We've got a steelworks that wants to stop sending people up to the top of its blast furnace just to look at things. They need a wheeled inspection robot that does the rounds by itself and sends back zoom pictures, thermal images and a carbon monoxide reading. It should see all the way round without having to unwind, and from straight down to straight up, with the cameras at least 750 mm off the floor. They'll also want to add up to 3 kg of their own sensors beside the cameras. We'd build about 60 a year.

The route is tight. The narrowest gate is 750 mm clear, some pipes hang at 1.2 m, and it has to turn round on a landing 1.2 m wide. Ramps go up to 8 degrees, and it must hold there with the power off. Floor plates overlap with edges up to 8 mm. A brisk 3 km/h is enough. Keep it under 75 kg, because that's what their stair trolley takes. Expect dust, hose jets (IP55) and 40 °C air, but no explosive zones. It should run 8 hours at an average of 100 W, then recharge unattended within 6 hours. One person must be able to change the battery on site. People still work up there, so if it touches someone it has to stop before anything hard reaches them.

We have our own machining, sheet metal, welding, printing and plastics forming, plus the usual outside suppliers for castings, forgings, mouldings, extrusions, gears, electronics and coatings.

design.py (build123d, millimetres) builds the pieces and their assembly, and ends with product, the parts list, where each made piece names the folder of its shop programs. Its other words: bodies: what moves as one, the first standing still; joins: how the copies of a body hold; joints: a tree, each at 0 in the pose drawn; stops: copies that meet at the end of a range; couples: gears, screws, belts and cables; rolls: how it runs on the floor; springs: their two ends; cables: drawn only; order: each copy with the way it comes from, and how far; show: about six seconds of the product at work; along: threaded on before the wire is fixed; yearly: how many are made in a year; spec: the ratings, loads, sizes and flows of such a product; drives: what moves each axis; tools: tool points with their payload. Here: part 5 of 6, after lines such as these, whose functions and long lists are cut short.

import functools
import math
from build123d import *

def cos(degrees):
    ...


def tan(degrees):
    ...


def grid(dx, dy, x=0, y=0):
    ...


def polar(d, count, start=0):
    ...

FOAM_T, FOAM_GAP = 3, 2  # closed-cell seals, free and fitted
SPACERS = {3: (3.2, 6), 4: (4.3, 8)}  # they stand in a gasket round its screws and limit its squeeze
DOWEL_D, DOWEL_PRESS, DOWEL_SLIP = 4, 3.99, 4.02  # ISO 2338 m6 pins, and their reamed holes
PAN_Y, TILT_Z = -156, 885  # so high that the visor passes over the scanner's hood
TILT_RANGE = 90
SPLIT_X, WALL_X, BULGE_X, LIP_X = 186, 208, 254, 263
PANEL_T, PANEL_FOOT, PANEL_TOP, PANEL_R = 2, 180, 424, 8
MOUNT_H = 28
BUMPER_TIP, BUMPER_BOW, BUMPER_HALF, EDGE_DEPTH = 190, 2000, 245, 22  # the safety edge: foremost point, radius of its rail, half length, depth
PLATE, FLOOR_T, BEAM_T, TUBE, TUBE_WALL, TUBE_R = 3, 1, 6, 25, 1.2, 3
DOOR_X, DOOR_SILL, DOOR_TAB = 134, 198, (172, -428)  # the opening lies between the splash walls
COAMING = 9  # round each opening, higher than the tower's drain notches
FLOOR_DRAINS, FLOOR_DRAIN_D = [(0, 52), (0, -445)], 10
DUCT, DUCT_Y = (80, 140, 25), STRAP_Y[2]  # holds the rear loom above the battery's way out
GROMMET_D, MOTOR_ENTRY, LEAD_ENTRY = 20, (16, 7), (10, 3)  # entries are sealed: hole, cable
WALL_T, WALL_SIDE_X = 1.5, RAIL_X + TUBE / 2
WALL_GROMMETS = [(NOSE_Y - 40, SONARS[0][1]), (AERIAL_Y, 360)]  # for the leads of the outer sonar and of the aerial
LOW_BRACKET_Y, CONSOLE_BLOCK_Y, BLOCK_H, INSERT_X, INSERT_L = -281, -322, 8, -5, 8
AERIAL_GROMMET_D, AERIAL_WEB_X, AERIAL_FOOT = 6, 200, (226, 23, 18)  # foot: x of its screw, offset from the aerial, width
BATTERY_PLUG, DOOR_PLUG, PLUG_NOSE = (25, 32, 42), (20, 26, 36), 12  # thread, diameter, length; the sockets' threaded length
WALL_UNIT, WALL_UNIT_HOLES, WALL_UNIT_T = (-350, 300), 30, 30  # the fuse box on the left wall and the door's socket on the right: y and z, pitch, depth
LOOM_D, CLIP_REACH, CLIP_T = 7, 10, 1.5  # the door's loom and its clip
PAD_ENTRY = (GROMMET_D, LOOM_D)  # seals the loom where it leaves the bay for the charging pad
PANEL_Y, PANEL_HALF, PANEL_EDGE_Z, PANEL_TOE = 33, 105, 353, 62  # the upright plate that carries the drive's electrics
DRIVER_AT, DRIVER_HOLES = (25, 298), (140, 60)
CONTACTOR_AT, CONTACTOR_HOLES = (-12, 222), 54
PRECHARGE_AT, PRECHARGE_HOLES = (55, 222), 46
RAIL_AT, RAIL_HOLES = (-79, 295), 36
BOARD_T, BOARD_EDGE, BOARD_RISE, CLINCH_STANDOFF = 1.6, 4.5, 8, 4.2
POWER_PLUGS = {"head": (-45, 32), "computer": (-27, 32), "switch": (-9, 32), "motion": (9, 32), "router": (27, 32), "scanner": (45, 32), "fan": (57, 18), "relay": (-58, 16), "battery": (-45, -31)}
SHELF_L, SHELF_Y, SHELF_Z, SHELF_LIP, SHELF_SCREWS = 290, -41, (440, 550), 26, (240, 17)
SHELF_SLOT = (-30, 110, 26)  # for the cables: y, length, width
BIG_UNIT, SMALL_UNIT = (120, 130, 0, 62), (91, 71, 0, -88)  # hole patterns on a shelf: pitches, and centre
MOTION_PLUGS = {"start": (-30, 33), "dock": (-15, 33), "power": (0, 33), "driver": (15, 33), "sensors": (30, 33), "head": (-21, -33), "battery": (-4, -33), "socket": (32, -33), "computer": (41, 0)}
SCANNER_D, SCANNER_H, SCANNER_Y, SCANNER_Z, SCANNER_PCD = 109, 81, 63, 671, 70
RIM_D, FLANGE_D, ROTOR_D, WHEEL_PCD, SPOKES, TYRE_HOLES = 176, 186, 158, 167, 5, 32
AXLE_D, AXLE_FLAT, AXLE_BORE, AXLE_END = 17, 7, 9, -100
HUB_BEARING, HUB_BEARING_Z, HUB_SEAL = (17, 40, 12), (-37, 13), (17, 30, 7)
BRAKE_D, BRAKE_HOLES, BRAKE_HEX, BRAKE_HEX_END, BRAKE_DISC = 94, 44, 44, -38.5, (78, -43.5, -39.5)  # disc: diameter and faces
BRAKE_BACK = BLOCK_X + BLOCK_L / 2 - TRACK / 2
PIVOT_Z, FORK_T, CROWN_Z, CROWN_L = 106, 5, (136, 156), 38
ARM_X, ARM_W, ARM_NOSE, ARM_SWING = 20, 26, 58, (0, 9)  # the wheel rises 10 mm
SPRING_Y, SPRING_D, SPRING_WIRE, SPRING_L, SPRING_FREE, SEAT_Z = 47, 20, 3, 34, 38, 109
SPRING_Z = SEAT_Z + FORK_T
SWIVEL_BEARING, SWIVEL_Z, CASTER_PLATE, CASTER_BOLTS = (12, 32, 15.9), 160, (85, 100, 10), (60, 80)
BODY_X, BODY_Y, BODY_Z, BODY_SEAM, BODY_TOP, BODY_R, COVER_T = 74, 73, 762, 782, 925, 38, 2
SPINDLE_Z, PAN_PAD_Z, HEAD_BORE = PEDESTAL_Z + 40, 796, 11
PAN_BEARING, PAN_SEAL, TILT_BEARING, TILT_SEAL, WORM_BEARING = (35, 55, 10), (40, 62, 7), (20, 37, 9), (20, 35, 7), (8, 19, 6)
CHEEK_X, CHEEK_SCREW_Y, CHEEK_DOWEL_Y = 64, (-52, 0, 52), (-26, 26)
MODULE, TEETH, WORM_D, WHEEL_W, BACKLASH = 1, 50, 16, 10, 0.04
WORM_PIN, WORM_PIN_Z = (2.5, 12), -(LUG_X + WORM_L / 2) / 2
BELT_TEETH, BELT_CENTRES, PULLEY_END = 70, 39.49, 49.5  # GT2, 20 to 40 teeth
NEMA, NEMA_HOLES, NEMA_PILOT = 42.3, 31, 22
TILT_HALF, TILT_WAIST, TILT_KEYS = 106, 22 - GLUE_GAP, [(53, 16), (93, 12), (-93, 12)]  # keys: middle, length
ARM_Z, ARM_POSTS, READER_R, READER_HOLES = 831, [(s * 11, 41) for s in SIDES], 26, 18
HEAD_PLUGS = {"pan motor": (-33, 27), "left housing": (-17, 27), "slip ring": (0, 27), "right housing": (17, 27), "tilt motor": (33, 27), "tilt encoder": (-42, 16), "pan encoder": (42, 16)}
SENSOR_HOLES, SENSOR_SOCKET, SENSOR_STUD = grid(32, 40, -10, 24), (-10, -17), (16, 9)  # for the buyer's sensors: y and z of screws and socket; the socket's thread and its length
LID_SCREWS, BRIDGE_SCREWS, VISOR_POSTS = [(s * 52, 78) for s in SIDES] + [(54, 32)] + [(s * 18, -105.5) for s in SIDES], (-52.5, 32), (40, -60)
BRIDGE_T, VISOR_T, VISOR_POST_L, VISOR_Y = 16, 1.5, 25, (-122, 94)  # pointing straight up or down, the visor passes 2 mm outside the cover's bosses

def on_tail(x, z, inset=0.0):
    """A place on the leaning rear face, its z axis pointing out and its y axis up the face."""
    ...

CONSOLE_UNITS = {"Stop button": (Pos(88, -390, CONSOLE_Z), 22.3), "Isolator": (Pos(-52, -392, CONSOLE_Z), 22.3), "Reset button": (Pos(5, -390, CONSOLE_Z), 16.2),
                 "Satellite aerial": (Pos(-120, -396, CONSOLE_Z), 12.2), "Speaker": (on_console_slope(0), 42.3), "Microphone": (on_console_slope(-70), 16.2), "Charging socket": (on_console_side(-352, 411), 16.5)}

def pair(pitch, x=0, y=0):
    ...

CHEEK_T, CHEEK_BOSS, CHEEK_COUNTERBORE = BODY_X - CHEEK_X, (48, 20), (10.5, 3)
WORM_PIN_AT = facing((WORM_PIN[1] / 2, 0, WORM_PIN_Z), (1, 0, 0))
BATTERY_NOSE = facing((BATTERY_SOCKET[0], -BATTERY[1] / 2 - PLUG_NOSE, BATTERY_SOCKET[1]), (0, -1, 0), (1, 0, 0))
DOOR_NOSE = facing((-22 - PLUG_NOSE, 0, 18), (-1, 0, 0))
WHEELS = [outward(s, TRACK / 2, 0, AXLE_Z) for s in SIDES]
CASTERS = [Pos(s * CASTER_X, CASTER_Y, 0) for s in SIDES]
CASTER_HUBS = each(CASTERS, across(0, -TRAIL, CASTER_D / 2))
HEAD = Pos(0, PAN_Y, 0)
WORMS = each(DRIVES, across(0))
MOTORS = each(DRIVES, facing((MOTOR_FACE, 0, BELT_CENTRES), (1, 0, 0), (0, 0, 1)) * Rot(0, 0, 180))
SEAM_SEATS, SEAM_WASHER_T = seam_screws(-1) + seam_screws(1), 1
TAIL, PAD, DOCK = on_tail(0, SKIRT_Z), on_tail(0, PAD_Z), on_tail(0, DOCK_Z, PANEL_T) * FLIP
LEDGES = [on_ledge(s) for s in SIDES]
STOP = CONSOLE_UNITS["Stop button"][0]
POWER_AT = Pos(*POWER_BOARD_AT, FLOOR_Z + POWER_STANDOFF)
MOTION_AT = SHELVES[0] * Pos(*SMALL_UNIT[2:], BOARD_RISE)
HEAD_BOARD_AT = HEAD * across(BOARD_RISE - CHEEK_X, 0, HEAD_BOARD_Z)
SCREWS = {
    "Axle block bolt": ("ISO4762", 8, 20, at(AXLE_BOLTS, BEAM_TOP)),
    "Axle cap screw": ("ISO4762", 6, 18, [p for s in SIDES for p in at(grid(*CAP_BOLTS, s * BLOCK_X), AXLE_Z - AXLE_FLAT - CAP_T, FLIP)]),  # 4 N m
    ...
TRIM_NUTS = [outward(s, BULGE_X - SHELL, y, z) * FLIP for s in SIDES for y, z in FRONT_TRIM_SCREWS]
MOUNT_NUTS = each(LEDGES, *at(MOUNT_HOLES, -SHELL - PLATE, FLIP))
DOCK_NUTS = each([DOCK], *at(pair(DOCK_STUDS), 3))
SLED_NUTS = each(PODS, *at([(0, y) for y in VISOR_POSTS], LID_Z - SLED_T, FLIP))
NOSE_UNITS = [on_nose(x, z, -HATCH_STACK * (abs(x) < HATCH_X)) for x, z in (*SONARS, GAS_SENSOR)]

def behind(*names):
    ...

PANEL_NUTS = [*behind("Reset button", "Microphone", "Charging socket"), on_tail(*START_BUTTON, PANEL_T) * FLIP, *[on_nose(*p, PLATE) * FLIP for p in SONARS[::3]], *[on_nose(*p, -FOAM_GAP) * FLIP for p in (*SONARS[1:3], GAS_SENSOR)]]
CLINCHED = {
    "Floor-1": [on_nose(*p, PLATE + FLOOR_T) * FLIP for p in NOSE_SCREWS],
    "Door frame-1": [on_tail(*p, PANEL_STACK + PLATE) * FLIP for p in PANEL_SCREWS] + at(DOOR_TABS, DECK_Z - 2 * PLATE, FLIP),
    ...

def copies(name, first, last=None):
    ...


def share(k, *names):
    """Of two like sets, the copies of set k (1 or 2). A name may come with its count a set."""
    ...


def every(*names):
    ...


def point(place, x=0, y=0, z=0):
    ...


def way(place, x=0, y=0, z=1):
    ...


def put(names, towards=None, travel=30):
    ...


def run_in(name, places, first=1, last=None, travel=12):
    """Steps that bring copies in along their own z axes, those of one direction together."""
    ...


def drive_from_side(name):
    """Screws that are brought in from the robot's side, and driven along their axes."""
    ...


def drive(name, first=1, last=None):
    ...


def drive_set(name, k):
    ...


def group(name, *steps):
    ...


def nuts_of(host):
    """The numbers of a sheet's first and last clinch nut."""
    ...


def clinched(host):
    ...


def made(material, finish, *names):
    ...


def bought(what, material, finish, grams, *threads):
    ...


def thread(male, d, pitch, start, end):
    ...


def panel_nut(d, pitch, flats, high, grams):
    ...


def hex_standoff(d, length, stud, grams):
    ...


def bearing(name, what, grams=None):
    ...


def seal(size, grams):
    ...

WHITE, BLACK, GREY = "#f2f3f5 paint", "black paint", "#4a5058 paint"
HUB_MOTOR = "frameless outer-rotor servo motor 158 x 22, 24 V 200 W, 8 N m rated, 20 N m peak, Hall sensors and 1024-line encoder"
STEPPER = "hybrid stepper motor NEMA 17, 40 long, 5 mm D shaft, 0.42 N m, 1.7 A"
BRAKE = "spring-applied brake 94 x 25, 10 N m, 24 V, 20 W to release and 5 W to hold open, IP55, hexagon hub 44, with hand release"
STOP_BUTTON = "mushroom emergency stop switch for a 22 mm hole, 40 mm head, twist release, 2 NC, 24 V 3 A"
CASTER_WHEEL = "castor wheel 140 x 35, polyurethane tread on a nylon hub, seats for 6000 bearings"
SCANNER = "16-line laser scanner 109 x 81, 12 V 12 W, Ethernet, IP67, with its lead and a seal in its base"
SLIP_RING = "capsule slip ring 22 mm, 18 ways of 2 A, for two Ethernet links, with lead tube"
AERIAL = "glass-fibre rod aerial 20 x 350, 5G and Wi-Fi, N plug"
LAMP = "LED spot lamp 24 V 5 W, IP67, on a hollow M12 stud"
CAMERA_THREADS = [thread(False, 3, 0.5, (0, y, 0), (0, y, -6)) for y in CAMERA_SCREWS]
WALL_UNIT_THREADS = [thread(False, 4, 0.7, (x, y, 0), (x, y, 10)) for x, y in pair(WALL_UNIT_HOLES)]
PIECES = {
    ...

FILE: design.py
    **made("spring steel", "#e0601c paint", "Caster spring"),
    **made("acetal (POM)", "black plastic", "Battery runner"),
    **made("aluminium 5052-H32", WHITE, "Deck", "Front panel", "Rear panel", "Head cover", "Housing lid", "Visor", "Scanner shelf", "Cheek collar"),
    **made("aluminium 5052-H32", "aluminium", "Drive panel", "Left mast side", "Right mast side", "Shelf", "Head plate", "Encoder arm", "Camera sled", "Battery tray", "Seam tab", "Aerial plate", "Switch plate",
           "Shell bracket", "Flank stay"),
    **made("aluminium 6061-T6", WHITE, "Wheel face", "Hub cap", "Aerial mount", "Pedestal", "Pan base", "Left head cheek", "Right head cheek", "Cover boss", "Tilt flange", "Bezel", "Bridge"),
    **made("aluminium 6061-T6", BLACK, "Hub shell", "Hub cover", "Crown"),
    **made("aluminium 6061-T6", "black anodised aluminium", "Axle block", "Swivel housing"),
    **made("aluminium 6061-T6", "aluminium", "Worm bracket"),
    **made("aluminium 6063-T6", "black anodised aluminium", "Bumper rail"),
    **made("aluminium A356", WHITE, "Left camera housing", "Right camera housing"),
    **made("ABS", "black plastic", "Splash wall", "Air box", "Air riser"),
    **made("foam", "#e6e7e9 rubber", "Lid gasket", "Neck seal", "Baffle seal", "Console seal", "Console gasket", "Door gasket", "Hatch gasket"),  # closed-cell EPDM
    **made("FR4", "green plastic", "Power board", "Motion board", "Head board"),
    **{name: {"bought": f"{standard} M{d}x{length}", "finish": "stainless steel"} for name, (standard, d, length, _) in SCREWS.items()},
    "Console insert": {"bought": f"INSERT M4x{INSERT_L}"},
    "Small nut": {"bought": "ISO10511 M3"},
    "Sled nut": {"bought": "ISO10511 M4"},
    "Clip nut": {"bought": "ISO10511 M4"},
    "Fan insert": {"bought": f"INSERT M4x{INSERT_L}"},
    "Post washer": {"bought": "NYLON M4"},
    "Clinch nut": {"bought": "CLINCH M4"},
    "Mast nut": {"bought": "CLINCH M5"},
    "Tray nut": {"bought": "CLINCH M5"},
    "Small clinch nut": {"bought": "CLINCH M3"},
    "Clinch standoff": {"bought": "STANDOFF M3x12"},
    "Dock stud": {"bought": "STUD M3x10"},
    "Dowel": {"bought": f"ISO2338 {DOWEL_D}x16"},
    "Long dowel": {"bought": f"ISO2338 {DOWEL_D}x40"},
    "Hub O-ring": {"bought": "ORING 155x2"},
    "Shaft O-ring": {"bought": "ORING 20x2"},
    "Window O-ring": {"bought": "ORING 56x2"},
    "Switch nut": panel_nut(22, 1, 25, 3, 4),
    "Panel nut": panel_nut(16, 1, 19, 2.5, 2),
    "Dome nut": panel_nut(12, 1, 14, 2, 1),
    "Speaker nut": panel_nut(42, 1.5, 46, 4, 15),
    "Spindle nut": bought("bearing lock nut KM4, M20x1", "steel", "blackened steel", 19, thread(False, 20, 1, 0, 6)),
    "Board standoff": hex_standoff(3, BOARD_RISE, 6, 2),
    "Arm standoff": hex_standoff(3, ARM_Z - PAN_PAD_Z, 6, 7),
    "Visor post": hex_standoff(4, VISOR_POST_L, 12, 7),
    "Pad standoff": bought("hexagon standoff M4 x 55, female-female", "brass", "nickel", 18, thread(False, 4, 0.7, 0, 10), thread(False, 4, 0.7, 55, 45)),
    "Caster axle washer": bought("large washer DIN9021 M6", "stainless steel 304", "stainless steel", 3),
    "Seam washer": bought("sealing washer 4 x 8 x 1", "rubber EPDM", "grey rubber", 0.05),
    "Spindle washer": bought("support washer 20 x 40 x 2", "steel", "ground steel", 15),
    "Bearing spacer": bought("spacer sleeve 10.2 x 14 x 16", "steel", "zinc steel", 9),
    "Wheel spacer": bought("spacer sleeve 10.2 x 14 x 4", "steel", "zinc steel", 2),
    **{name: bought("spacer sleeve {} x {} x {}".format(*SPACERS[d], FOAM_GAP), "aluminium", "aluminium", 0.1) for name, d in (("Lid spacer", 3), ("Bridge spacer", 4), ("Hatch spacer", 3), ("Door spacer", 4))},
    "Worm": bought("stock ground worm, module 1, one start, right hand, pitch diameter 16, bore 8, flanks hardened to 52 HRC", "steel C45", "ground steel", 35),
    "Worm wheel": bought("stock throated worm wheel, module 1, 50 teeth, for 33 mm centres, finished bore 20 with keyway", "phosphor bronze", "bronze", 178),
    "Worm pin": bought("slotted spring pin ISO 8752, {} x {}".format(*WORM_PIN), "spring steel", "blackened steel", 0.3),
    "Pan circlip": {**bought("bore circlip DIN 472 55 x 2, groove 58 x 2.15", "spring steel", "blackened steel", 9), "flexible": True},
    "Pivot bush": bought("flanged composite bush 10 x 12 x 7, flange 18", "steel lined with bronze and PTFE", "bronze", 3),
    **{name: bought(f"parallel key DIN6885-3 A 6 x 4 x {length}", "steel C45", "ground steel", round(0.17 * length, 1)) for name, length in (("Stator key", 16), ("Wheel key", 16), ("Flange key", TILT_KEYS[1][1]))},
    **{name: {**bought(f"split sealing grommet IP65 for a {hole} mm hole and a {lead} mm cable, {t} mm panel", "rubber EPDM", "black rubber", hole / 10), "flexible": True}
       for name, t, (hole, lead) in (("Floor grommet", FLOOR_T, MOTOR_ENTRY), ("Lead grommet", FLOOR_T, LEAD_ENTRY), ("Wall grommet", WALL_T, LEAD_ENTRY), ("Pad grommet", PANEL_T, PAD_ENTRY))},
    "Aerial grommet": {**bought(f"rubber grommet for a {AERIAL_GROMMET_D} mm hole, {AERIAL_GROMMET_D} x 4, {PLATE} mm panel", "rubber EPDM", "black rubber", 0.3), "flexible": True},
    "Axle grommet": {**bought(f"sleeve grommet for a {AXLE_BORE} mm bore and a 7 mm cable", "rubber EPDM", "black rubber", 0.7), "flexible": True},
    **{name: {**bought(f"self-adhesive edge trim for {PLATE} mm sheet, {length} long", "rubber EPDM", "black rubber", round(length / 60)), "flexible": True} for name, length in (("Shelf trim", 250), ("Panel trim", 2 * PANEL_HALF))},
    "Cheek foam": bought(f"self-adhesive closed-cell foam tape {CHEEK_T} x {FOAM_T}, 385 long", "foam", "grey rubber", 1.5),
    **{name: {**bought(f"self-adhesive edge trim for {PLATE} mm sheet with a {COAMING} mm upstand, {length} long", "rubber EPDM", "black rubber", round(length / 17)), "flexible": True}
       for name, length in (("Deck trim", 380), ("Console trim", 670))},
    "Floor drain": {**bought(f"duckbill drain grommet for a {FLOOR_DRAIN_D} mm hole, {FLOOR_T} mm panel", "rubber EPDM", "black rubber", 0.6), "flexible": True},
    "Loom clip": bought(f"nylon P-clip for a {LOOM_D} mm cable", "PA6", "black plastic", 0.6),
    "Shelf seal": bought("self-adhesive closed-cell foam edge profile 8 x 9, 560 long", "foam", "grey rubber", 4),
    "Sill foam": bought(f"self-adhesive closed-cell foam tape 6 x {FOAM_T}, {2 * CHEEK_X} long", "foam", "grey rubber", 0.4),
    "Cable duct": bought("slotted wiring duct 80 x 25 with its lid, 140 long, self-adhesive", "PVC", "grey plastic", 55),
    **bearing("Hub", "BEARING 6203"), **bearing("Caster", "BEARING 6000"), **bearing("Worm", "BEARING 698"),
    **bearing("Swivel", "double-row ball bearing 3201-2RS, 12 x 32 x 15.9", 58), **bearing("Pan", "ball bearing 6907-2RS, 35 x 55 x 10", 74), **bearing("Tilt", "ball bearing 6904-2RS, 20 x 37 x 9", 37),
    "Hub seal": seal(HUB_SEAL, 8), "Pan seal": seal(PAN_SEAL, 24), "Tilt seal": seal(TILT_SEAL, 10),
    "Tyre": bought("honeycomb airless tyre 250 x 55 for a 176 mm rim", "rubber NR", "black rubber", 950),
    "Motor stator": bought(HUB_MOTOR, "electrical steel", "dark grey steel", 1150),
    "Motor winding": bought(HUB_MOTOR, "copper", "copper", 430),
    "Motor sensor board": bought(HUB_MOTOR, "FR4", "green plastic", 12),
    "Motor rotor": bought(HUB_MOTOR, "steel and neodymium magnets", "nickel", 640),
    "Wheel encoder ring": bought("magnetic pole ring 50 x 62 x 2.5, 1024 lines", "bonded ferrite", "dark grey plastic", 10),
    "Brake": bought(BRAKE, "steel and copper", "blackened steel", 830, *[thread(False, 5, 0.8, (x, y, BRAKE_BACK), (x, y, BRAKE_BACK + 12)) for x, y in grid(BRAKE_HOLES, BRAKE_HOLES)]),
    "Brake disc": bought(BRAKE, "friction composite", "dark grey plastic", 30),
    "Caster wheel": bought(CASTER_WHEEL, "PA6", "#f2f3f5 plastic", 300),
    "Caster tread": bought(CASTER_WHEEL, "polyurethane", "#35353a plastic", 160),
    "Safety edge": bought(f"safety edge {EDGE_DEPTH} x 18, {2 * BUMPER_HALF} long, switches within 3 mm, 12 mm overtravel, self-adhesive, 8k2 end resistor, two leads", "rubber EPDM", "black rubber", 120),
    "Battery": bought("lithium iron phosphate battery 25.6 V 40 Ah, slide-in case, with protection board, thermistor, charge gauge on RS-485, handles and a touch-proof socket", "cells in a steel case", "#27415f paint", 10000,
                      thread(True, BATTERY_PLUG[0], 1.5, point(BATTERY_NOSE, z=-PLUG_NOSE), point(BATTERY_NOSE))),
    "Battery plug": bought("keyed round plug M25 with coupling ring, IP67, touch-proof, 2 contacts of 50 A and 3 for signals", "PA6", "black plastic", 48, thread(False, BATTERY_PLUG[0], 1.5, 2 - PLUG_NOSE, 0)),
    "Door plug": bought("keyed round plug M20 with coupling ring, IP67, 2 contacts of 20 A and 6 for signals", "PA6", "black plastic", 26, thread(False, DOOR_PLUG[0], 1, 2 - PLUG_NOSE, 0)),
    "Door socket": bought("keyed round socket M20 in a surface housing, IP67, touch-proof, 2 contacts of 20 A and 6 for signals", "PA6", "black plastic", 38, *WALL_UNIT_THREADS,
                          thread(True, DOOR_PLUG[0], 1, point(DOOR_NOSE, z=-PLUG_NOSE), point(DOOR_NOSE))),
    "Servo driver": bought("two-channel servo driver 24 V, 15 A rated and 30 A peak a channel, two-channel safe torque off, two brake outputs of 1 A on a supply input of their own, CAN", "aluminium", "black anodised aluminium", 450),
    "Contactor": bought("DC contactor 24 V coil, 60 A, with mirror contact", "PA6", "black plastic", 190),
    "Precharge unit": bought("precharge relay module 24 V with a 10 ohm resistor and a bus voltage monitor", "aluminium", "black anodised aluminium", 60),
    "Main fuse": bought("covered fuse box IP66 with blade fuses of 40 A and 15 A, 58 V, and a minus bar", "PA6", "black plastic", 105, *WALL_UNIT_THREADS),
    "DIN rail": bought("top-hat rail 35 x 7.5, 48 long", "steel", "zinc steel", 16),
    "Safety relay": bought("safety relay 24 V, two channels, edge input, two instant and two delayed contacts of 6 A, feedback loop, manual reset", "PA6", "yellow plastic", 190),
    "Computer": bought("fanless computer 24 V 35 W", "aluminium", "black anodised aluminium", 1100),
    "Router": bought("5G and Wi-Fi router 12 V 8 W with satellite receiver", "steel", "dark grey paint", 480),
    "Network switch": bought("Ethernet switch, 5 ports, 12 V 3 W", "steel", "dark grey paint", 180),
    "Fan": bought("axial fan 60 x 60 x 25, 12 V 3 W, 100 Pa, IP55", "PBT", "black plastic", 70),
    "Tower fan": bought("axial fan 60 x 60 x 15, 12 V 1.5 W, 35 Pa", "PBT", "black plastic", 40),
    "Air filter": bought("dust filter cassette 60 x 60 x 5, water-repellent mat", "PP", "grey plastic", 7),
    "Fan guard": bought("wire finger guard for a 60 mm fan", "steel", "nickel", 9),
    "Scanner": bought(SCANNER, "aluminium", "black anodised aluminium", 780, *[thread(False, 4, 0.7, (x, y, 0), (x, y, 8)) for x, y in polar(SCANNER_PCD, 3, 90)]),
    "Scanner window": bought(SCANNER, "PC", "#0a0c14 plastic", 60),
    "Sonar": bought("ultrasonic sensor M16, 5 V, 0.1 to 1.5 m", "PBT", "black plastic", 14, thread(True, 16, 1, 0, -22)),
    "Gas sensor": bought("carbon monoxide sensor M16, 5 V", "stainless steel 304", "stainless steel", 35, thread(True, 16, 1, 0, -22)),
    "Stop button": bought(STOP_BUTTON, "PA6", "#23262b plastic", 14, thread(True, 22, 1, 0, -13)),
    "Stop head": bought(STOP_BUTTON, "PA6", "#d8201c plastic", 14),
    "Stop contacts": bought(STOP_BUTTON, "PA6", "grey plastic", 28),
    "Isolator": bought("rotary battery isolator switch 50 A, 22 mm", "PA6", "black plastic", 60, thread(True, 22, 1, 0, -34)),
    "Reset button": bought("push button 16 mm, 1 NO", "PA6", "black plastic", 12, thread(True, 16, 1, 0, -24)),
    "Start button": bought("push button 16 mm with a sealing boot, 1 NO", "PA6", "#eeeeea plastic", 18, thread(True, 16, 1, 0, -26)),
    "Satellite aerial": bought("satellite dome aerial 52 mm, M12 stud", "ASA", "#eef3ee plastic", 60, thread(True, 12, 1, 0, -14)),
    "Speaker": bought("waterproof panel speaker 8 ohm 3 W, M42", "ABS", "#30343a plastic", 55, thread(True, 42, 1.5, 0, -11)),
    "Microphone": bought("panel microphone M16, 5 V", "aluminium", "aluminium", 12, thread(True, 16, 1, 0, -11)),
    "Charging socket": bought("circular socket 16 mm, 3 recessed contacts of 15 A (plus, minus, drive inhibit), with cap", "zinc and rubber", "black rubber", 22, thread(True, 16, 1, 0, -18)),
    "Dock sensor": bought("infrared docking sensor 5 V", "ABS", "grey plastic", 45),
    "Charge receiver": bought("wireless charging receiver 29.2 V 8 A, potted coil and rectifier, blocks reverse current", "copper and ferrite", "black plastic", 480),
    "Aerial socket": bought("N-type bulkhead socket, M12 stud", "brass", "nickel", 32, thread(True, 12, 1, 0, -8), thread(True, 15.9, 1.058, 17, 7)),
    "Aerial base": bought(AERIAL, "brass", "#c9b48a paint", 90, thread(False, 15.9, 1.058, 8, 17)),
    "Aerial rod": bought(AERIAL, "glass fibre", "#aeb6bf plastic", 70),
    "Stepper": bought(STEPPER, "aluminium and laminated steel", "black paint", 215, *[thread(False, 3, 0.5, (x, y, 0), (x, y, -4.5)) for x, y in grid(NEMA_HOLES, NEMA_HOLES)]),
    "Stepper rotor": bought(STEPPER, "steel", "ground steel", 65),
    "Worm pulley": bought("timing pulley GT2, 40 teeth, 6 mm belt, bore 8", "aluminium 6061", "aluminium", 15, thread(False, 4, 0.7, (0, 4, 3.5), (0, 9, 3.5))),
    "Motor pulley": bought("timing pulley GT2, 20 teeth, 6 mm belt, bore 5", "aluminium 6061", "aluminium", 6, thread(False, 3, 0.5, (0, 2.5, 3.5), (0, 8, 3.5))),
    "Belt": {**bought(f"timing belt round-tooth 2 mm, 6 wide, endless, {2 * BELT_TEETH} long, {BELT_TEETH} teeth", "rubber", "black rubber", 1.1), "flexible": True},
    "Pan encoder ring": bought("magnetic encoder ring 41, bore 18, absolute 18 bit", "steel", "dark grey steel", 30),
    "Tilt encoder ring": bought("magnetic encoder ring 41, bore 22, absolute 18 bit", "steel", "dark grey steel", 27),
    "Encoder reader": bought("magnetic encoder reader, absolute 18 bit, 5 V", "PBT", "black plastic", 5),
    "Slip ring": bought(SLIP_RING, "ABS and gold contacts", "black plastic", 24),
    "Slip ring rotor": bought(SLIP_RING, "PA6", "black plastic", 9),
    "Zoom camera": bought("zoom camera 2560 x 1440, 12 V 5 W, Ethernet", "aluminium", "black paint", 290, *CAMERA_THREADS),
    "Thermal camera": bought("thermal imager 640 x 512, 0 to 550 C, 12 V 3 W, Ethernet", "aluminium", "black paint", 210, *CAMERA_THREADS),
    "Glass window": bought("toughened glass disc 60 x 3", "glass", "clear", 21),
    "Germanium window": bought("germanium window 60 x 3, carbon coated", "germanium", "#2a2438 paint", 45),
    "Lamp": bought(LAMP, "aluminium", WHITE, 150, thread(True, 12, 1, 0, -9)),
    "Lamp lens": bought(LAMP, "glass", "clear", 6),
    "Sensor socket": bought("panel socket M12, A-coded, 5 poles, IP67, on an M16 x 1.5 stud, with cap", "brass", "nickel", 22, thread(True, SENSOR_STUD[0], 1.5, 0, -SENSOR_STUD[1])),
}
PIECES["Pan spindle"]["threads"] = [thread(True, 20, 1, 65, 73)]
PIECES["Aerial mount"]["threads"] = [thread(False, 12, 1, MOUNT_H, MOUNT_H - 10)]

HANDS = ((1, "left", -1), (2, "right", 1))
AXES = ((1, "pan"), (2, "tilt"))
BODIES = {"base": [], "stop head": ["Stop head-1"]}
JOINTS = [{"name": "stop", "type": "slide", "on": "base", "moves": "stop head", "at": point(STOP, z=40), "axis": [0, 0, -1], "range": [0, 5]}]
JOINS, STOPS, SPRINGS, COUPLES = [], [], [], []


def join(how, first, *others):
    JOINS.extend([first, other, how] for other in others)


def hinge(name, on, place, axis, **more):
    JOINTS.append({"name": name, "type": "hinge", "on": on, "moves": name, "at": place, "axis": list(axis), **more})


for k, hand, s in HANDS:
    caster = CASTERS[k - 1]
    BODIES[f"{hand} wheel"] = share(k, "Hub shell", "Hub cover", "Motor rotor", "Wheel encoder ring", ("Hub bearing outer", 2), "Hub seal", "Hub O-ring", "Tyre", "Wheel face", "Hub cap", "Brake disc", ("Hub screw", SPOKES))
    BODIES[f"{hand} swivel"] = share(k, "Crown", "King bolt", "Swivel bearing inner", ("Fork cheek", 2), "Spring seat", ("Pivot stub", 2), ("Fork screw", 8), "Caster spring")
    BODIES[f"{hand} arm"] = share(k, ("Swing arm", 2), "Arm bridge", ("Pivot bush", 2), "Spring rod", "Spring cap", "Caster axle", "Caster axle washer", "Caster axle screw", ("Caster bearing inner", 2), "Bearing spacer", ("Wheel spacer", 2))
    BODIES[f"{hand} caster"] = share(k, "Caster wheel", "Caster tread", ("Caster bearing outer", 2))
    hinge(f"{hand} wheel", "base", point(WHEELS[k - 1]), (-1, 0, 0))
    hinge(f"{hand} swivel", "base", point(caster, z=SWIVEL_Z), (0, 0, 1))
    hinge(f"{hand} arm", f"{hand} swivel", point(caster, z=PIVOT_Z), (-1, 0, 0), range=list(ARM_SWING))
    hinge(f"{hand} caster", f"{hand} arm", point(CASTER_HUBS[k - 1]), (-1, 0, 0))
    STOPS += [{"joint": f"{hand} arm", "at": angle, "between": share(k, name, "Spring seat")} for angle, name in zip(ARM_SWING, ("Arm bridge", "Spring cap"))]
    SPRINGS.append({"copy": f"Caster spring-{k}", "from": [f"{hand} swivel", point(caster, 0, SPRING_Y, SPRING_Z)], "to": [f"{hand} arm", point(caster, 0, SPRING_Y, SPRING_Z + SPRING_L)]})
    join("weld", f"Rail-{k}", "Floor-1", "Axle beam-1", "Caster beam-1", "Door frame-1", *share(k, ("Post", 2)))  # MIG fillets
    join("weld", f"Top rail-{k}", *share(k, ("Post", 2)), *copies("Deck strap", 1, 3))
    join("weld", f"Spring seat-{k}", *share(k, ("Fork cheek", 2)))
    join("weld", f"Arm bridge-{k}", *share(k, ("Swing arm", 2)))
    join("glue", f"Splash wall-{k}", f"Rail-{k}", f"Top rail-{k}", *share(k, ("Post", 2)))  # MS polymer sealant
    for sheet, grommets in (("Floor-1", "Floor grommet"), (f"Splash wall-{k}", ("Wall grommet", 2)), (f"Aerial plate-{k}", "Aerial grommet")):
        join("snap", sheet, *share(k, grommets))
    join("glue", f"{hand.title()} camera housing-1", f"Lamp-{k}", f"Sensor socket-{k}")  # thread locker seals both studs and keeps the lamp's aim
    join("clamp", f"Axle-{k}", f"Axle cap-{k}")
    join("press", f"Axle-{k}", *share(k, ("Hub bearing inner", 2), "Motor stator"))
    join("press", f"Hub cover-{k}", f"Hub bearing outer-{2 * k - 1}", f"Hub seal-{k}")
    join("press", f"Hub shell-{k}", f"Hub bearing outer-{2 * k}")
    join("glue", f"Hub shell-{k}", f"Hub cap-{k}", f"Motor rotor-{k}")  # retaining compound
    join("glue", f"Hub cover-{k}", f"Wheel encoder ring-{k}")
    join("press", f"Swivel housing-{k}", f"Swivel bearing outer-{k}")
    join("press", f"Caster wheel-{k}", *share(k, ("Caster bearing outer", 2)))
    for n in (2 * k - 1, 2 * k):
        join("press", f"Fork cheek-{n}", f"Pivot stub-{n}")
        join("press", f"Swing arm-{n}", f"Pivot bush-{n}")
    join("glue", f"Aerial base-{k}", f"Aerial rod-{k}")  # as it is sold
    join("glue", f"{hand.title()} side shell-1", *share(k, ("Shell bracket", 3), "Flank stay", "Rear trim", "Aerial plate"))  # on a jig with the frame's holes
    join("glue", "Front tower shell-1", *[f"Foot block-{4 * k - n}" for n in (3, 2, 0)], *share(k, ("Seam tab", 4)))
    join("glue", f"{hand.title()} tower shell-1", f"Foot block-{4 * k - 1}")
    join("press", f"{hand.title()} head cheek-1", *share(k, "Tilt bearing outer", "Tilt seal"))
    join("glue", f"{hand.title()} head cheek-1", f"Cheek foam-{k}")
    join("glue", "Deck-1", f"Deck trim-{k}")
    join("glue", f"Shelf-{k}", f"Shelf trim-{k}")
    join("press", f"Console block-{k}", f"Console insert-{k}")  # set hot
for k, name in AXES:
    BODIES[f"{name} worm"] = share(k, "Worm shaft", "Worm", "Worm pin", ("Worm bearing inner", 2), "Worm pulley", "Worm pulley screw")
    BODIES[f"{name} motor"] = share(k, "Stepper rotor", "Motor pulley", "Motor pulley screw")
    COUPLES += [{"follows": f"{name} worm", "drive": name, "ratio": TEETH, "between": share(k, "Worm", "Worm wheel")},
                {"follows": f"{name} motor", "drive": f"{name} worm", "between": share(k, "Motor pulley", "Worm pulley"), "belt": f"Belt-{k}"}]
    join("press", f"Worm shaft-{k}", *share(k, ("Worm bearing inner", 2), "Worm pin"))
    join("press", f"Worm-{k}", f"Worm pin-{k}")
    join("glue", f"Worm bracket-{k}", *share(k, ("Worm bearing outer", 2)))
BODIES["pan"] = [*[f"{name}-1" for name in ("Pan base", "Pan seal", "Pan circlip", "Slip ring rotor", "Encoder arm", "Left head cheek", "Right head cheek", "Head board", "Head cover")],
                 *[c for k in (1, 2) for c in share(k, "Pan bearing outer", "Encoder reader", "Arm standoff", "Worm bracket", ("Worm bearing outer", 2), "Motor plate", "Stepper", "Belt", "Tilt bearing outer", "Tilt seal", "Cover boss", "Cheek foam", "Sill foam",
                                                    "Cheek collar", "Long dowel", ("Dowel", 3))],
                 *copies("Board standoff", 5, 8), *copies("Board screw", 9, 12), *every("Pan drive screw", "Tilt drive screw", "Motor screw", "Motor plate screw", "Reader screw", "Encoder arm screw", "Body screw", "Cover screw", "Collar screw")]
BODIES["tilt"] = [*[f"{name}-1" for name in ("Tilt shaft", "Tilt encoder ring", "Left camera housing", "Right camera housing", "Glass window", "Germanium window", "Zoom camera", "Thermal camera", "Bridge", "Visor")], "Worm wheel-2", "Wheel key-2",
                  *[c for k in (1, 2) for c in share(k, "Tilt bearing inner", "Flange key", "Tilt flange", "Shaft O-ring", "Window O-ring", "Bezel", "Lamp", "Lamp lens", "Sensor socket", "Lid gasket", ("Lid spacer", len(LID_SCREWS)), ("Bridge spacer", 2),
                                                     "Housing lid", "Camera sled", ("Post washer", 2), ("Visor post", 2), ("Sled nut", 2))],
                  *every("Flange screw", "Flange set screw", "Bezel screw", "Camera screw", "Lid screw", "Bridge screw", "Visor screw")]
hinge("pan", "base", point(HEAD, z=BODY_Z), (0, 0, 1))  # endless, by the slip ring
# Pointing straight up, the visor passes 6 mm above the scanner's hood at every pan angle.
hinge("tilt", "pan", point(HEAD, z=TILT_Z), (1, 0, 0), range=[-TILT_RANGE, TILT_RANGE])
for k, name in AXES:
    hinge(f"{name} worm", "pan", point(WORMS[k - 1]), way(WORMS[k - 1]))
    hinge(f"{name} motor", "pan", point(MOTORS[k - 1]), way(MOTORS[k - 1]))
join("glue", "Bumper rail-1", "Safety edge-1")
join("press", "Deck-1", *copies("Small clinch nut", 1, 10))
join("press", "Battery tray-1", *copies("Small clinch nut", 11, 14), *copies("Tray nut", 1, 2))
join("press", "Air box-1", *copies("Fan insert", 1, 4))  # set hot
join("press", "Air riser-1", *copies("Fan insert", 5, 8))
join("glue", "Deck-1", "Console trim-1", "Console gasket-1")
join("glue", "Front panel-1", "Hatch gasket-1", "Air box-1")
join("glue", "Rear panel-1", "Door gasket-1")
join("glue", "Door frame-1", "Tail skirt-1")
join("glue", "Deck strap-3", "Cable duct-1")
join("glue", "Drive panel-1", "Panel trim-1")
join("snap", "DIN rail-1", "Safety relay-1")
join("press", "Floor-1", *copies("Clinch standoff", 1, 4))
join("snap", "Floor-1", *copies("Lead grommet", 1, 3), *copies("Floor drain", 1, 2))
join("glue", "Scanner shelf-1", "Shelf seal-1")
join("glue", "Front tower shell-1", "Baffle seal-1")
join("glue", "Pedestal-1", "Neck seal-1")
join("press", "Head plate-1", *copies("Mast nut", 1, 4), *copies("Dowel", 7, 8))
join("press", "Right head cheek-1", *copies("Dowel", 5, 6))
for host in CLINCHED:
    join("press", host, *copies("Clinch nut", *nuts_of(host)))
join("press", "Rear panel-1", *copies("Dock stud", 1, 2))
join("snap", "Rear panel-1", "Pad grommet-1")
join("glue", "Charging pad-1", "Charge receiver-1")
join("glue", "Console-1", "Switch plate-1", *copies("Console seal", 1, 2), *copies("Console block", 1, 2), *copies("Seam tab", 12, 14))
join("glue", "Left tower shell-1", *copies("Seam tab", 9, 11))
join("press", "Pan base-1", "Pan seal-1", *copies("Pan bearing outer", 1, 2), *copies("Dowel", 1, 4), *copies("Long dowel", 1, 2))
join("glue", "Pan base-1", *copies("Sill foam", 1, 2))
join("glue", "Pan spindle-1", "Pan encoder ring-1")
join("glue", "Tilt shaft-1", "Tilt encoder ring-1")
join("press", "Tilt shaft-1", *copies("Tilt bearing inner", 1, 2))
join("glue", "Encoder arm-1", "Slip ring rotor-1")  # a bead of silicone: it drives the tube and leaves it play
join("weld", "Head cover-1", *copies("Cover boss", 1, 2))  # TIG

ABOVE, BELOW, AHEAD, ASTERN, LEFT, RIGHT = (0, 0, 1), (0, 0, -1), (0, 1, 0), (0, -1, 0), (-1, 0, 0), (1, 0, 0)


def rings(name, n):
    return [f"{name} bearing inner-{n}", f"{name} bearing outer-{n}"]


def wheel_steps(k, hand, s):
    """A mandrel in the axle's end guides the drum over the stator. Seal and cap follow last, so that a sleeve presses each bearing on by its inner ring."""
    out, back = (s, 0, 0), (-s, 0, 0)
    return [
        group(f"{hand} cover", put(f"Hub cover-{k}"), put(rings("Hub", 2 * k - 1), out), put(f"Wheel encoder ring-{k}", out), put(f"Hub O-ring-{k}", out)),
        group(f"{hand} drum", put(f"Hub shell-{k}"), put(rings("Hub", 2 * k), back, 60), put(f"Motor rotor-{k}", back, 40)),
        group(f"{hand} hub motor", put(f"Axle-{k}"), put(f"Stator key-{k}", ABOVE), put(share(k, "Motor stator", "Motor winding", "Motor sensor board"), out, 60), put(f"@{hand} cover", back, 90), put(f"@{hand} drum", out, 60),
              put(f"Hub seal-{k}", back, 70), put(f"Hub cap-{k}", out), put(f"Tyre-{k}", out, 60), put(f"Wheel face-{k}", out), *drive_set("Hub screw", k), put(share(k, "Brake", "Brake disc"), back, 70), put(f"Axle grommet-{k}", back, 15)),
        put(f"Axle block-{k}", BELOW), *drive_set("Axle block bolt", k), put(f"@{hand} hub motor", out, 70), *drive_set("Brake screw", k), put(f"Axle cap-{k}", BELOW), *drive_set("Axle cap screw", k)]


def caster_steps(k, hand):
    a, b = 2 * k - 1, 2 * k
    return [
        group(f"{hand} swing arm", put(f"Arm bridge-{k}"), put(f"Swing arm-{a}", LEFT), put(f"Swing arm-{b}", RIGHT), put(f"Pivot bush-{a}", LEFT), put(f"Pivot bush-{b}", RIGHT)),
        group(f"{hand} caster wheel", put(share(k, "Caster wheel", "Caster tread")), put(rings("Caster", a), LEFT), put(f"Bearing spacer-{k}", RIGHT, 40), put(rings("Caster", b), RIGHT), put(f"Wheel spacer-{a}", LEFT), put(f"Wheel spacer-{b}", RIGHT)),
        group(f"{hand} swivel housing", put(f"Swivel housing-{k}"), put(rings("Swivel", k), ABOVE)),
        group(f"{hand} fork", put(f"Spring seat-{k}"), put(f"Fork cheek-{a}", LEFT), put(f"Fork cheek-{b}", RIGHT), put(f"@{hand} swing arm", BELOW, 50), put(f"Pivot stub-{a}", LEFT), put(f"Pivot stub-{b}", RIGHT),
              *drive_set("Spring rod", k), put(f"Caster spring-{k}", ABOVE, 50), put(f"Spring cap-{k}", ABOVE, 40), put(f"Crown-{k}", ABOVE), *drive_set("Fork screw", k), put(f"@{hand} caster wheel", BELOW, 110),
              put(f"Caster axle-{k}", LEFT, 60), put(f"Caster axle washer-{k}", RIGHT), *drive_set("Caster axle screw", k), put(f"@{hand} swivel housing", ABOVE), *drive_set("King bolt", k)),
        put(f"@{hand} fork", BELOW, 50), *drive_set("Caster bolt", k)]


def worm_steps(k, name):
    out, back = way(WORMS[k - 1]), way(WORMS[k - 1], z=-1)
    return [
        group(f"{name} worm shaft", put(f"Worm shaft-{k}"), put(f"Worm-{k}", back, 45), put(f"Worm pin-{k}", way(WORMS[k - 1] * WORM_PIN_AT)), put(rings("Worm", 2 * k - 1), back), put(rings("Worm", 2 * k), out, 40)),
        group(f"{name} stepper", put(f"Motor plate-{k}"), put(share(k, "Stepper", "Stepper rotor"), back), *drive_set("Motor screw", k)),
        group(f"{name} drive", put(f"Worm bracket-{k}"), put(f"@{name} worm shaft", out, 65), put(f"@{name} stepper", out, 75), *drive_set("Motor plate screw", k), put(share(k, "Worm pulley", "Motor pulley"), out),
              *drive_set("Worm pulley screw", k), *drive_set("Motor pulley screw", k), {"put": [f"Belt-{k}"], "in_place": "wound"})]  # it is slipped on while the motor is loose in its slots


def pod_steps(k, hand, s):
    out, back = (s, 0, 0), (-s, 0, 0)
    return [
        group(f"{hand} housing", put(f"{hand.title()} camera housing-1"), put(f"Shaft O-ring-{k}", back), put(f"Tilt flange-{k}", back), *drive_set("Flange screw", k), put(f"Window O-ring-{k}", AHEAD), put(("Glass window-1", "Germanium window-1")[k - 1], AHEAD),
              put(f"Bezel-{k}", AHEAD), *drive_set("Bezel screw", k), put(share(k, "Lamp", "Lamp lens", "Sensor socket"), out)),
        group(f"{hand} camera", put(f"Camera sled-{k}"), put(("Zoom camera-1", "Thermal camera-1")[k - 1], BELOW), *drive_set("Camera screw", k), put(f"Housing lid-{k}", ABOVE), put(share(k, ("Post washer", 2)), ABOVE),
              put(share(k, ("Visor post", 2)), ABOVE), *run_in("Sled nut", SLED_NUTS, 2 * k - 1, 2 * k, 8))]


def flank_steps(k, hand, s):
    out, back = (s, 0, 0), (-s, 0, 0)
    up, down = way(LEDGES[k - 1]), way(LEDGES[k - 1], z=-1)
    return [
        group(f"{hand} low bracket", *clinched(f"Shell bracket-{3 * k}")),
        group(f"{hand} aerial plate", *clinched(f"Aerial plate-{k}"), put(f"Aerial grommet-{k}", down)),
        group(f"{hand} flank", put(f"{hand.title()} side shell-1"), put(share(k, "Front trim", "Rear trim"), out), *drive_set("Trim screw", k), *run_in("Small nut", TRIM_NUTS, 3 * k - 2, 3 * k),
              put(copies("Shell bracket", 3 * k - 2, 3 * k - 1), back, 80), put(f"Flank stay-{k}", back, 110), put(f"@{hand} low bracket", back, 80), put(f"@{hand} aerial plate", down, 130),
              put(f"Aerial mount-{k}", up), *drive_set("Mount screw", k), *run_in("Small nut", TRIM_NUTS + MOUNT_NUTS, 4 * k + 3, 4 * k + 6), put(f"Aerial socket-{k}", up)),
        put(f"@{hand} flank", out, 110), *drive_set("Bracket screw", k), *drive_set("Skirt screw", k)]


TAIL_OUT, TAIL_IN = way(TAIL), way(TAIL, z=-1)
ORDER = [
    *clinched("Floor-1"), put(copies("Clinch standoff", 1, 4), BELOW), put(copies("Rail", 1, 2), ABOVE), put(["Axle beam-1", "Caster beam-1"], ABOVE), put(copies("Post", 1, 4), ABOVE), put(copies("Top rail", 1, 2), ABOVE), put(copies("Deck strap", 1, 3), ABOVE), put("Door frame-1", ASTERN, 60),
    *[step for k, _, s in HANDS for step in ({"put": [f"Splash wall-{k}"], "path": [[s * (SPLIT_X - WALL_SIDE_X), 0, 0], [0, 0, 240]]}, put(share(k, ("Wall grommet", 2)), (s, 0, 0)))],
    *[{"put": [f"Clinch nut-{k}"], "path": [way(place, z=12), *([[math.copysign(80, x), 0, 0]] if abs(x) > DOOR_X else [[0, 0, 40], [0, -80, 0]])]}
      for k, place in enumerate(CLINCHED["Door frame-1"], nuts_of("Door frame-1")[0]) for x in [place.position.X]],
    *[step for hand in HANDS for step in wheel_steps(*hand)],
    *[step for k, hand, _ in HANDS for step in caster_steps(k, hand)],
    put("Bumper rail-1", BELOW), *drive("Bumper screw"), put("Safety edge-1", AHEAD), put(copies("Floor grommet", 1, 2) + copies("Lead grommet", 1, 3) + copies("Floor drain", 1, 2), ABOVE, 12),
    group("battery tray", put("Battery tray-1"), put(copies("Small clinch nut", 11, 14), BELOW), put(copies("Tray nut", 1, 2), AHEAD), put(copies("Battery runner", 1, 2), ABOVE), *drive("Runner screw")),
    {"put": ["@battery tray"], "path": [[0, 0, 14], [0, -480, 0]]}, *drive("Battery bolt"), {"put": ["Cable duct-1"], "path": [[0, 0, -30], [0, -360, 0]]},
    put(["Main fuse-1", "Door socket-1"], ABOVE, 130), *drive("Wall screw"), put("Tail skirt-1", TAIL_OUT),
    {"put": ["Power board-1"], "path": [[0, 0, 26], [0, 110, 0]]}, *drive("Board screw", 1, 4),
    group("air riser", put("Air riser-1"), put(copies("Fan insert", 5, 8), BELOW)),
    group("deck", *clinched("Deck-1"), put(copies("Small clinch nut", 1, 10), ASTERN), put([*copies("Deck trim", 1, 2), "Console trim-1", "Console gasket-1"], ABOVE, 10), put(["Sonar-1", "Sonar-4"], AHEAD),
          *run_in("Panel nut", PANEL_NUTS, 5, 6, 30), put("@air riser", ABOVE), put("Tower fan-1", BELOW), put("Fan guard-2", BELOW), *drive("Tower fan screw")),
    put("@deck", ABOVE, 240), *drive("Deck screw"),
    group("drive panel", *clinched("Drive panel-1"), put("Panel trim-1", ABOVE), put(["Servo driver-1", "Contactor-1", "Precharge unit-1", "DIN rail-1"], AHEAD), *drive("Driver screw"),
          put("Safety relay-1", AHEAD)),
    {"put": ["@drive panel"], "path": [[0, 0, 4], [0, 200, 0]]}, *drive("Drive panel bolt"),  # through the nose's hatch
    group("air box", put("Air box-1"), put(copies("Fan insert", 1, 4), ASTERN)),
    group("front panel", put("Front panel-1"), put([*copies("Sonar", 2, 3), "Gas sensor-1"], AHEAD), *run_in("Panel nut", PANEL_NUTS, 7, 9, 30), put("Hatch gasket-1", ASTERN), put(copies("Hatch spacer", 1, 10), ASTERN),
          put("@air box", ASTERN), put("Air filter-1", ASTERN), put("Fan-1", ASTERN), put("Fan guard-1", ASTERN), *drive("Fan screw")),
    put("@front panel", AHEAD, 70), *drive("Front panel screw"),
    *[group(f"{hand} console block", put(f"Console block-{k}"), put(f"Console insert-{k}", BELOW)) for k, hand, _ in HANDS],

    group("console", put("Console-1"), put("@left console block", BELOW), put("@right console block", BELOW), put(["Switch plate-1", *copies("Console seal", 1, 2)], BELOW, 60), put(copies("Seam tab", 12, 14), TAIL_IN, 15), put(["Stop button-1", "Stop head-1"], ABOVE),
          *[put(f"{name}-1", way(place), 40) for name, (place, _) in CONSOLE_UNITS.items() if name != "Stop button"], put(copies("Switch nut", 1, 2), BELOW, 50), *run_in("Panel nut", PANEL_NUTS, 1, 3, 24),
          put("Dome nut-1", BELOW), *run_in("Speaker nut", behind("Speaker"), travel=20), put("Stop contacts-1", BELOW)),
    put("@console", ABOVE, 60), *drive_from_side("Console screw"),
    *[step for hand in HANDS for step in flank_steps(*hand)],
    group("computer shelf", *clinched("Shelf-1"), put("Shelf trim-1", ABOVE, 10), put("Computer-1", ABOVE), *drive_set("Computer screw", 1), put(copies("Board standoff", 1, 4), ABOVE), put("Motion board-1", ABOVE), *drive("Board screw", 5, 8)),
    group("radio shelf", *clinched("Shelf-2"), put("Shelf trim-2", ABOVE, 10), put(["Router-1", "Network switch-1"], ABOVE), *drive_set("Computer screw", 2), *drive("Switch screw")),
    group("bulkhead", *clinched("Shelf-3")), group("left tower bracket", *clinched("Shell bracket-7")), group("right tower bracket", *clinched("Shell bracket-8")),
    group("scanner", put("Scanner shelf-1"), put("Shelf seal-1", AHEAD, 220), put(["Scanner-1", "Scanner window-1"], ABOVE), *drive("Scanner screw")),
    group("left mast side", *clinched("Left mast side-1")),
    group("mast", *clinched("Right mast side-1"), put("@computer shelf", LEFT, 60), put("@radio shelf", LEFT, 60), put("@bulkhead", LEFT, 60), put("@left mast side", LEFT, 60),
          put("@left tower bracket", LEFT), put("@right tower bracket", RIGHT), *drive("Mast screw"), put("@scanner", ABOVE, 50), *drive("Scanner shelf screw")),
    put("@mast", ABOVE), *drive("Mast bolt"),
    *[step for axis in AXES for step in worm_steps(*axis)],
    group("encoder arm", put("Encoder arm-1"), put("Encoder reader-1", BELOW), *drive_set("Reader screw", 1)),
    group("tilt shaft", put("Tilt shaft-1"), put("Wheel key-2", ASTERN), put("Worm wheel-2", RIGHT, 70), put("Tilt encoder ring-1", LEFT, 55)),
    group("left cheek", put("Left head cheek-1"), put(rings("Tilt", 1), RIGHT), put("Encoder reader-2", RIGHT), *drive_set("Reader screw", 2), put(copies("Board standoff", 5, 8), RIGHT), put("Head board-1", RIGHT),
          *drive("Board screw", 9, 12)),
    # A sleeve through the empty seal seat bears on each inner ring as it is pressed onto the shaft. The seals follow, over a thimble that covers the keyseats.
    group("tilt gear", put("Right head cheek-1"), put(rings("Tilt", 2), LEFT), put("@tilt shaft", LEFT, 60), put("@tilt drive", AHEAD, 60), put(copies("Dowel", 5, 6), RIGHT), *drive("Tilt drive screw"), put("@left cheek", LEFT, 60),
          put("Tilt seal-1", LEFT, 45), put("Tilt seal-2", RIGHT, 45), put("Cheek collar-1", LEFT, 45), put("Cheek collar-2", RIGHT, 45), *drive("Collar screw")),
    group("head cover", put("Head cover-1"), put(copies("Cover boss", 1, 2), BELOW)),
    group("pedestal", put("Pedestal-1"), put("Neck seal-1", ABOVE)),
    group("head plate", put("Head plate-1"), put(copies("Mast nut", 1, 4) + copies("Dowel", 7, 8), ABOVE)),
    *[step for hand in HANDS for step in pod_steps(*hand)],
    group("head", put("Pan base-1"), put(copies("Dowel", 1, 4), ABOVE), put(rings("Pan", 1), BELOW, 40), put(rings("Pan", 2), BELOW), put("Pan circlip-1", BELOW), put("Pan seal-1", BELOW), put("Pan spindle-1", BELOW, 80), put("Spindle washer-1", ABOVE, 45), put("Wheel key-1", AHEAD),
          put("Worm wheel-1", ABOVE, 40), put("Spindle nut-1", ABOVE), put("Pan encoder ring-1", ABOVE), put(copies("Arm standoff", 1, 2), ABOVE), put("@encoder arm", ABOVE, 60), *drive("Encoder arm screw"),
          put("@pan drive", ASTERN, 60), put(copies("Long dowel", 1, 2), BELOW, 45), *drive("Pan drive screw"), put(["Slip ring-1", "Slip ring rotor-1"], BELOW, 90), *drive("Slip ring screw"), put("@tilt gear", ABOVE, 120), *drive("Body screw"),  # the cheeks' feet are bedded in sealant
          put(copies("Sill foam", 1, 2), ABOVE, 150), put(copies("Cheek foam", 1, 2), ABOVE, 150), put("@head cover", ABOVE, 150), *drive("Cover screw"), put("@pedestal", BELOW, 45), put(copies("Spindle screw", 1, 4), BELOW, 55),
          put("@head plate", BELOW), *drive("Head bolt"), put(copies("Flange key", 1, 2), ASTERN),
          put("@left housing", LEFT), put("@right housing", RIGHT), *drive("Flange set screw"), put(copies("Lid gasket", 1, 2), ABOVE), put(copies("Lid spacer", 1, 2 * len(LID_SCREWS)) + copies("Bridge spacer", 1, 4), ABOVE),
          put("@left camera", ABOVE, 90), put("@right camera", ABOVE, 90), *drive("Lid screw"),
          put("Bridge-1", ABOVE), *drive("Bridge screw"), put("Visor-1", ABOVE), *drive("Visor screw")),
    put("@head", ABOVE, 60), *drive_from_side("Head plate screw"),  # straight up, outside the mast
    group("front tower", put("Front tower shell-1"), put([f"Foot block-{n}" for n in (1, 2, 4, 5, 6, 8)], BELOW, 130), put(copies("Seam tab", 1, 4), RIGHT), put(copies("Seam tab", 5, 8), LEFT),
          put("Baffle seal-1", BELOW, 400)),
    {"put": ["@front tower"], "path": [[0, 0, 10], [0, 26, 0], [0, 0, 22], [0, 320, 0]]}, put([f"Well screw-{n}" for n in (1, 2, 4, 5, 6, 8)], ABOVE, 60),
    group("left tower", put("Left tower shell-1"), put("Foot block-3", BELOW), put(copies("Seam tab", 9, 11), AHEAD)),
    group("right tower", put("Right tower shell-1"), put("Foot block-7", BELOW)),
    put("@left tower", LEFT, 200), put("@right tower", RIGHT, 200), put(["Well screw-3", "Well screw-7"], ABOVE, 60), *run_in("Seam washer", SEAM_SEATS), *drive("Seam screw"),  # a bead of white silicone closes the shells' seams
    put("Battery-1", ASTERN, 410), *drive("Battery screw"), put(["Battery plug-1", "Door plug-1"], ASTERN, 120),  # straight in through the rear door, as in service
    group("charging pad", put("Charging pad-1"), put("Charge receiver-1", TAIL_IN, 70)),
    group("rear panel", put("Rear panel-1"), put(copies("Dock stud", 1, 2), TAIL_OUT), put("Dock sensor-1", TAIL_IN), *run_in("Small nut", TRIM_NUTS + MOUNT_NUTS + DOCK_NUTS, 15, 16), put(["Start button-1", "Pad grommet-1"], TAIL_OUT),
          put("Panel nut-4", TAIL_IN), put(copies("Pad standoff", 1, 4), TAIL_OUT), *drive("Pad screw", 1, 4), put("@charging pad", TAIL_OUT, 70), *drive("Pad screw", 5, 8),
          put(["Door gasket-1", "Loom clip-1"], TAIL_IN), put(copies("Door spacer", 1, 12), TAIL_IN), *drive("Clip screw"), put("Clip nut-1", TAIL_IN)),
    put("@rear panel", TAIL_OUT, 50), *drive("Rear panel screw"), *drive("Rear top screw"),
    *[put(share(k, "Aerial base", "Aerial rod"), way(LEDGES[k - 1])) for k, _, _ in HANDS],
]


def cable(d, finish, *route):
    """Runs straight from corner to corner, and rounds each at 3.4 diameters. A body's name in the route says what the next corners lie on."""
    body, corners, through = "base", [], []
    for item in route:
        if isinstance(item, str):
            body = item
        else:
            corners.append((body, Vector(*item)))
    for k, (body, p) in enumerate(corners):
        before = (p - corners[k - 1][1] if k else corners[1][1] - p).normalized()
        after = (corners[k + 1][1] - p).normalized() if k + 1 < len(corners) else before
        half, r = before.get_angle(after) / 2, 3.4 * d
        stops = [(p, before)]
        if half > 0.5:
            stops = [(p - before * r * tan(half), before), (p + (after - before).normalized() * (r / cos(half) - r), (before + after).normalized()), (p + after * r * tan(half), after)]
        through += [[body, [round(v, 2) for v in q], [round(v, 4) for v in heading]] for q, heading in stops]
    return {"d": d, "finish": finish, "through": through}


def lead(place, start, end, x=0, y=0):
    """A straight length along a place's z axis."""
    return [point(place, x, y, start), point(place, x, y, end)]


def power_plug(name, out=24, x=0):
    return lead(POWER_AT * Pos(*POWER_PLUGS[name]), BOARD_T, out, x)


def motion_plug(name, out):
    return lead(MOTION_AT * Pos(*MOTION_PLUGS[name]), BOARD_T, out)


def head_plug(name, out):
    return lead(HEAD_BOARD_AT * Pos(*HEAD_PLUGS[name]), BOARD_T, out)


def console_lead(name, start, end, x=0, y=0):
    return lead(CONSOLE_UNITS[name][0], -start, -end, x, y)


def in_head(*corners):
    return [(x, PAN_Y + y, z) for x, y, z in corners]


SLOT_Y, LOW, MID, HIGH = SHELF_Y + SHELF_SLOT[0], 360, 367, 373  # the looms run in three layers, over the battery's way out and over the drive panel
DUCT_REAR, DUCT_FRONT = DUCT_Y - DUCT[1] / 2 - 15, DUCT_Y + DUCT[1] / 2 + 13
PORT_Y, PORT_Z = SHELF_Y + BIG_UNIT[3] - 58, (SHELF_Z[0] + 24, SHELF_Z[1] + 22)  # rear faces of computer and router
SWITCH_Y, SWITCH_Z, RING_Z = SHELF_Y + SMALL_UNIT[3], SHELF_Z[1] + 28, SPINDLE_Z - 28
DRIVER_Y, DRIVER_Z, STUD_Z = PANEL_Y + 41, DRIVER_AT[1] - 40, CONTACTOR_AT[1]
RELAY_X, RELAY_Z = RAIL_AT[0], (RAIL_AT[1] - 49, RAIL_AT[1] + 49)
(CONTACTOR_IN, _), (CONTACTOR_OUT, _) = pair(22, CONTACTOR_AT[0])
WALL_PORT_X, FUSE_TOP, FUSE_REAR, FUSE_FRONT, SOCKET_TOP = WALL_SIDE_X - 15, WALL_UNIT[1] + 30, WALL_UNIT[0] - 30, WALL_UNIT[0] + 30, WALL_UNIT[1] + 15
PRECHARGE_X, PRECHARGE_Y = PRECHARGE_AT[0], PANEL_Y + 32
RED, DARK, SIGNAL, NETWORK = "red plastic", "black rubber", "grey plastic", "blue plastic"


def duct(x, level):
    return [(x, DUCT_REAR, level), (x, DUCT_FRONT, level)]


def up_from_power(name, top):
    """From a plug on the power board's front edge up the right corner of the nose, over the drive panel, through the deck and up the shelves' slots."""
    start, (x, y, z) = power_plug(name, 34)
    lane = 112 + x / 5
    return [start, (x, y, z), (lane, y, z), (lane, 104, z + 20), (lane, 104, HIGH), (x, 50, HIGH), (x, 0, HIGH), (x, 0, 412), (x, SLOT_Y, 412), (x, SLOT_Y, top)]


def up_from_rear(x, top, lane=None):
    """Forward in the duct, through the deck and up the shelves' slots."""
    return [*duct(lane or x, HIGH), (x, DUCT_FRONT, 402), (x, SLOT_Y, 402), (x, SLOT_Y, top)]


def down_from_motion(name, x):
    """From a plug on the motion board down through the deck and forward over the drive panel."""
    start, top = motion_plug(name, 26)
    return [start, top, (x, SLOT_Y, top[2]), (x, SLOT_Y, 422), (x, 10, 422), (x, 10, HIGH)]


def to_fuses(route, y):
    """A charger's two cores, along route and down into the fuse box: plus to the 15 A fuse, minus to the bar."""
    return [cable(3, colour, *[(p[0], p[1] + u, p[2]) for p in (*route, (-WALL_PORT_X, y, LOW), (-WALL_PORT_X, y, FUSE_TOP))]) for colour, u in ((RED, -1.5), (DARK, 1.5))]


def over_coaming(name):
    """From a unit on the console's slope back over the coaming, and down through the deck."""
    start, (x, y, z) = console_lead(name, 11, 16, 0, -6)
    return [start, (x, y, z), (x, -352, z), (x, -352, HIGH)]


def on_door(x, z, inset):
    return point(on_tail(x, z, inset))


def sensor_link(a, b, x):
    """Between two sensors of the nose; it leaves the first x from its axis."""
    ends = [point(NOSE_UNITS[k], u, 0, -22) for k, u in ((a, x), (b, 0))]
    return cable(3, SIGNAL, ends[0], *[(p[0], WALL_GROMMETS[0][0], p[2]) for p in ends], ends[1])
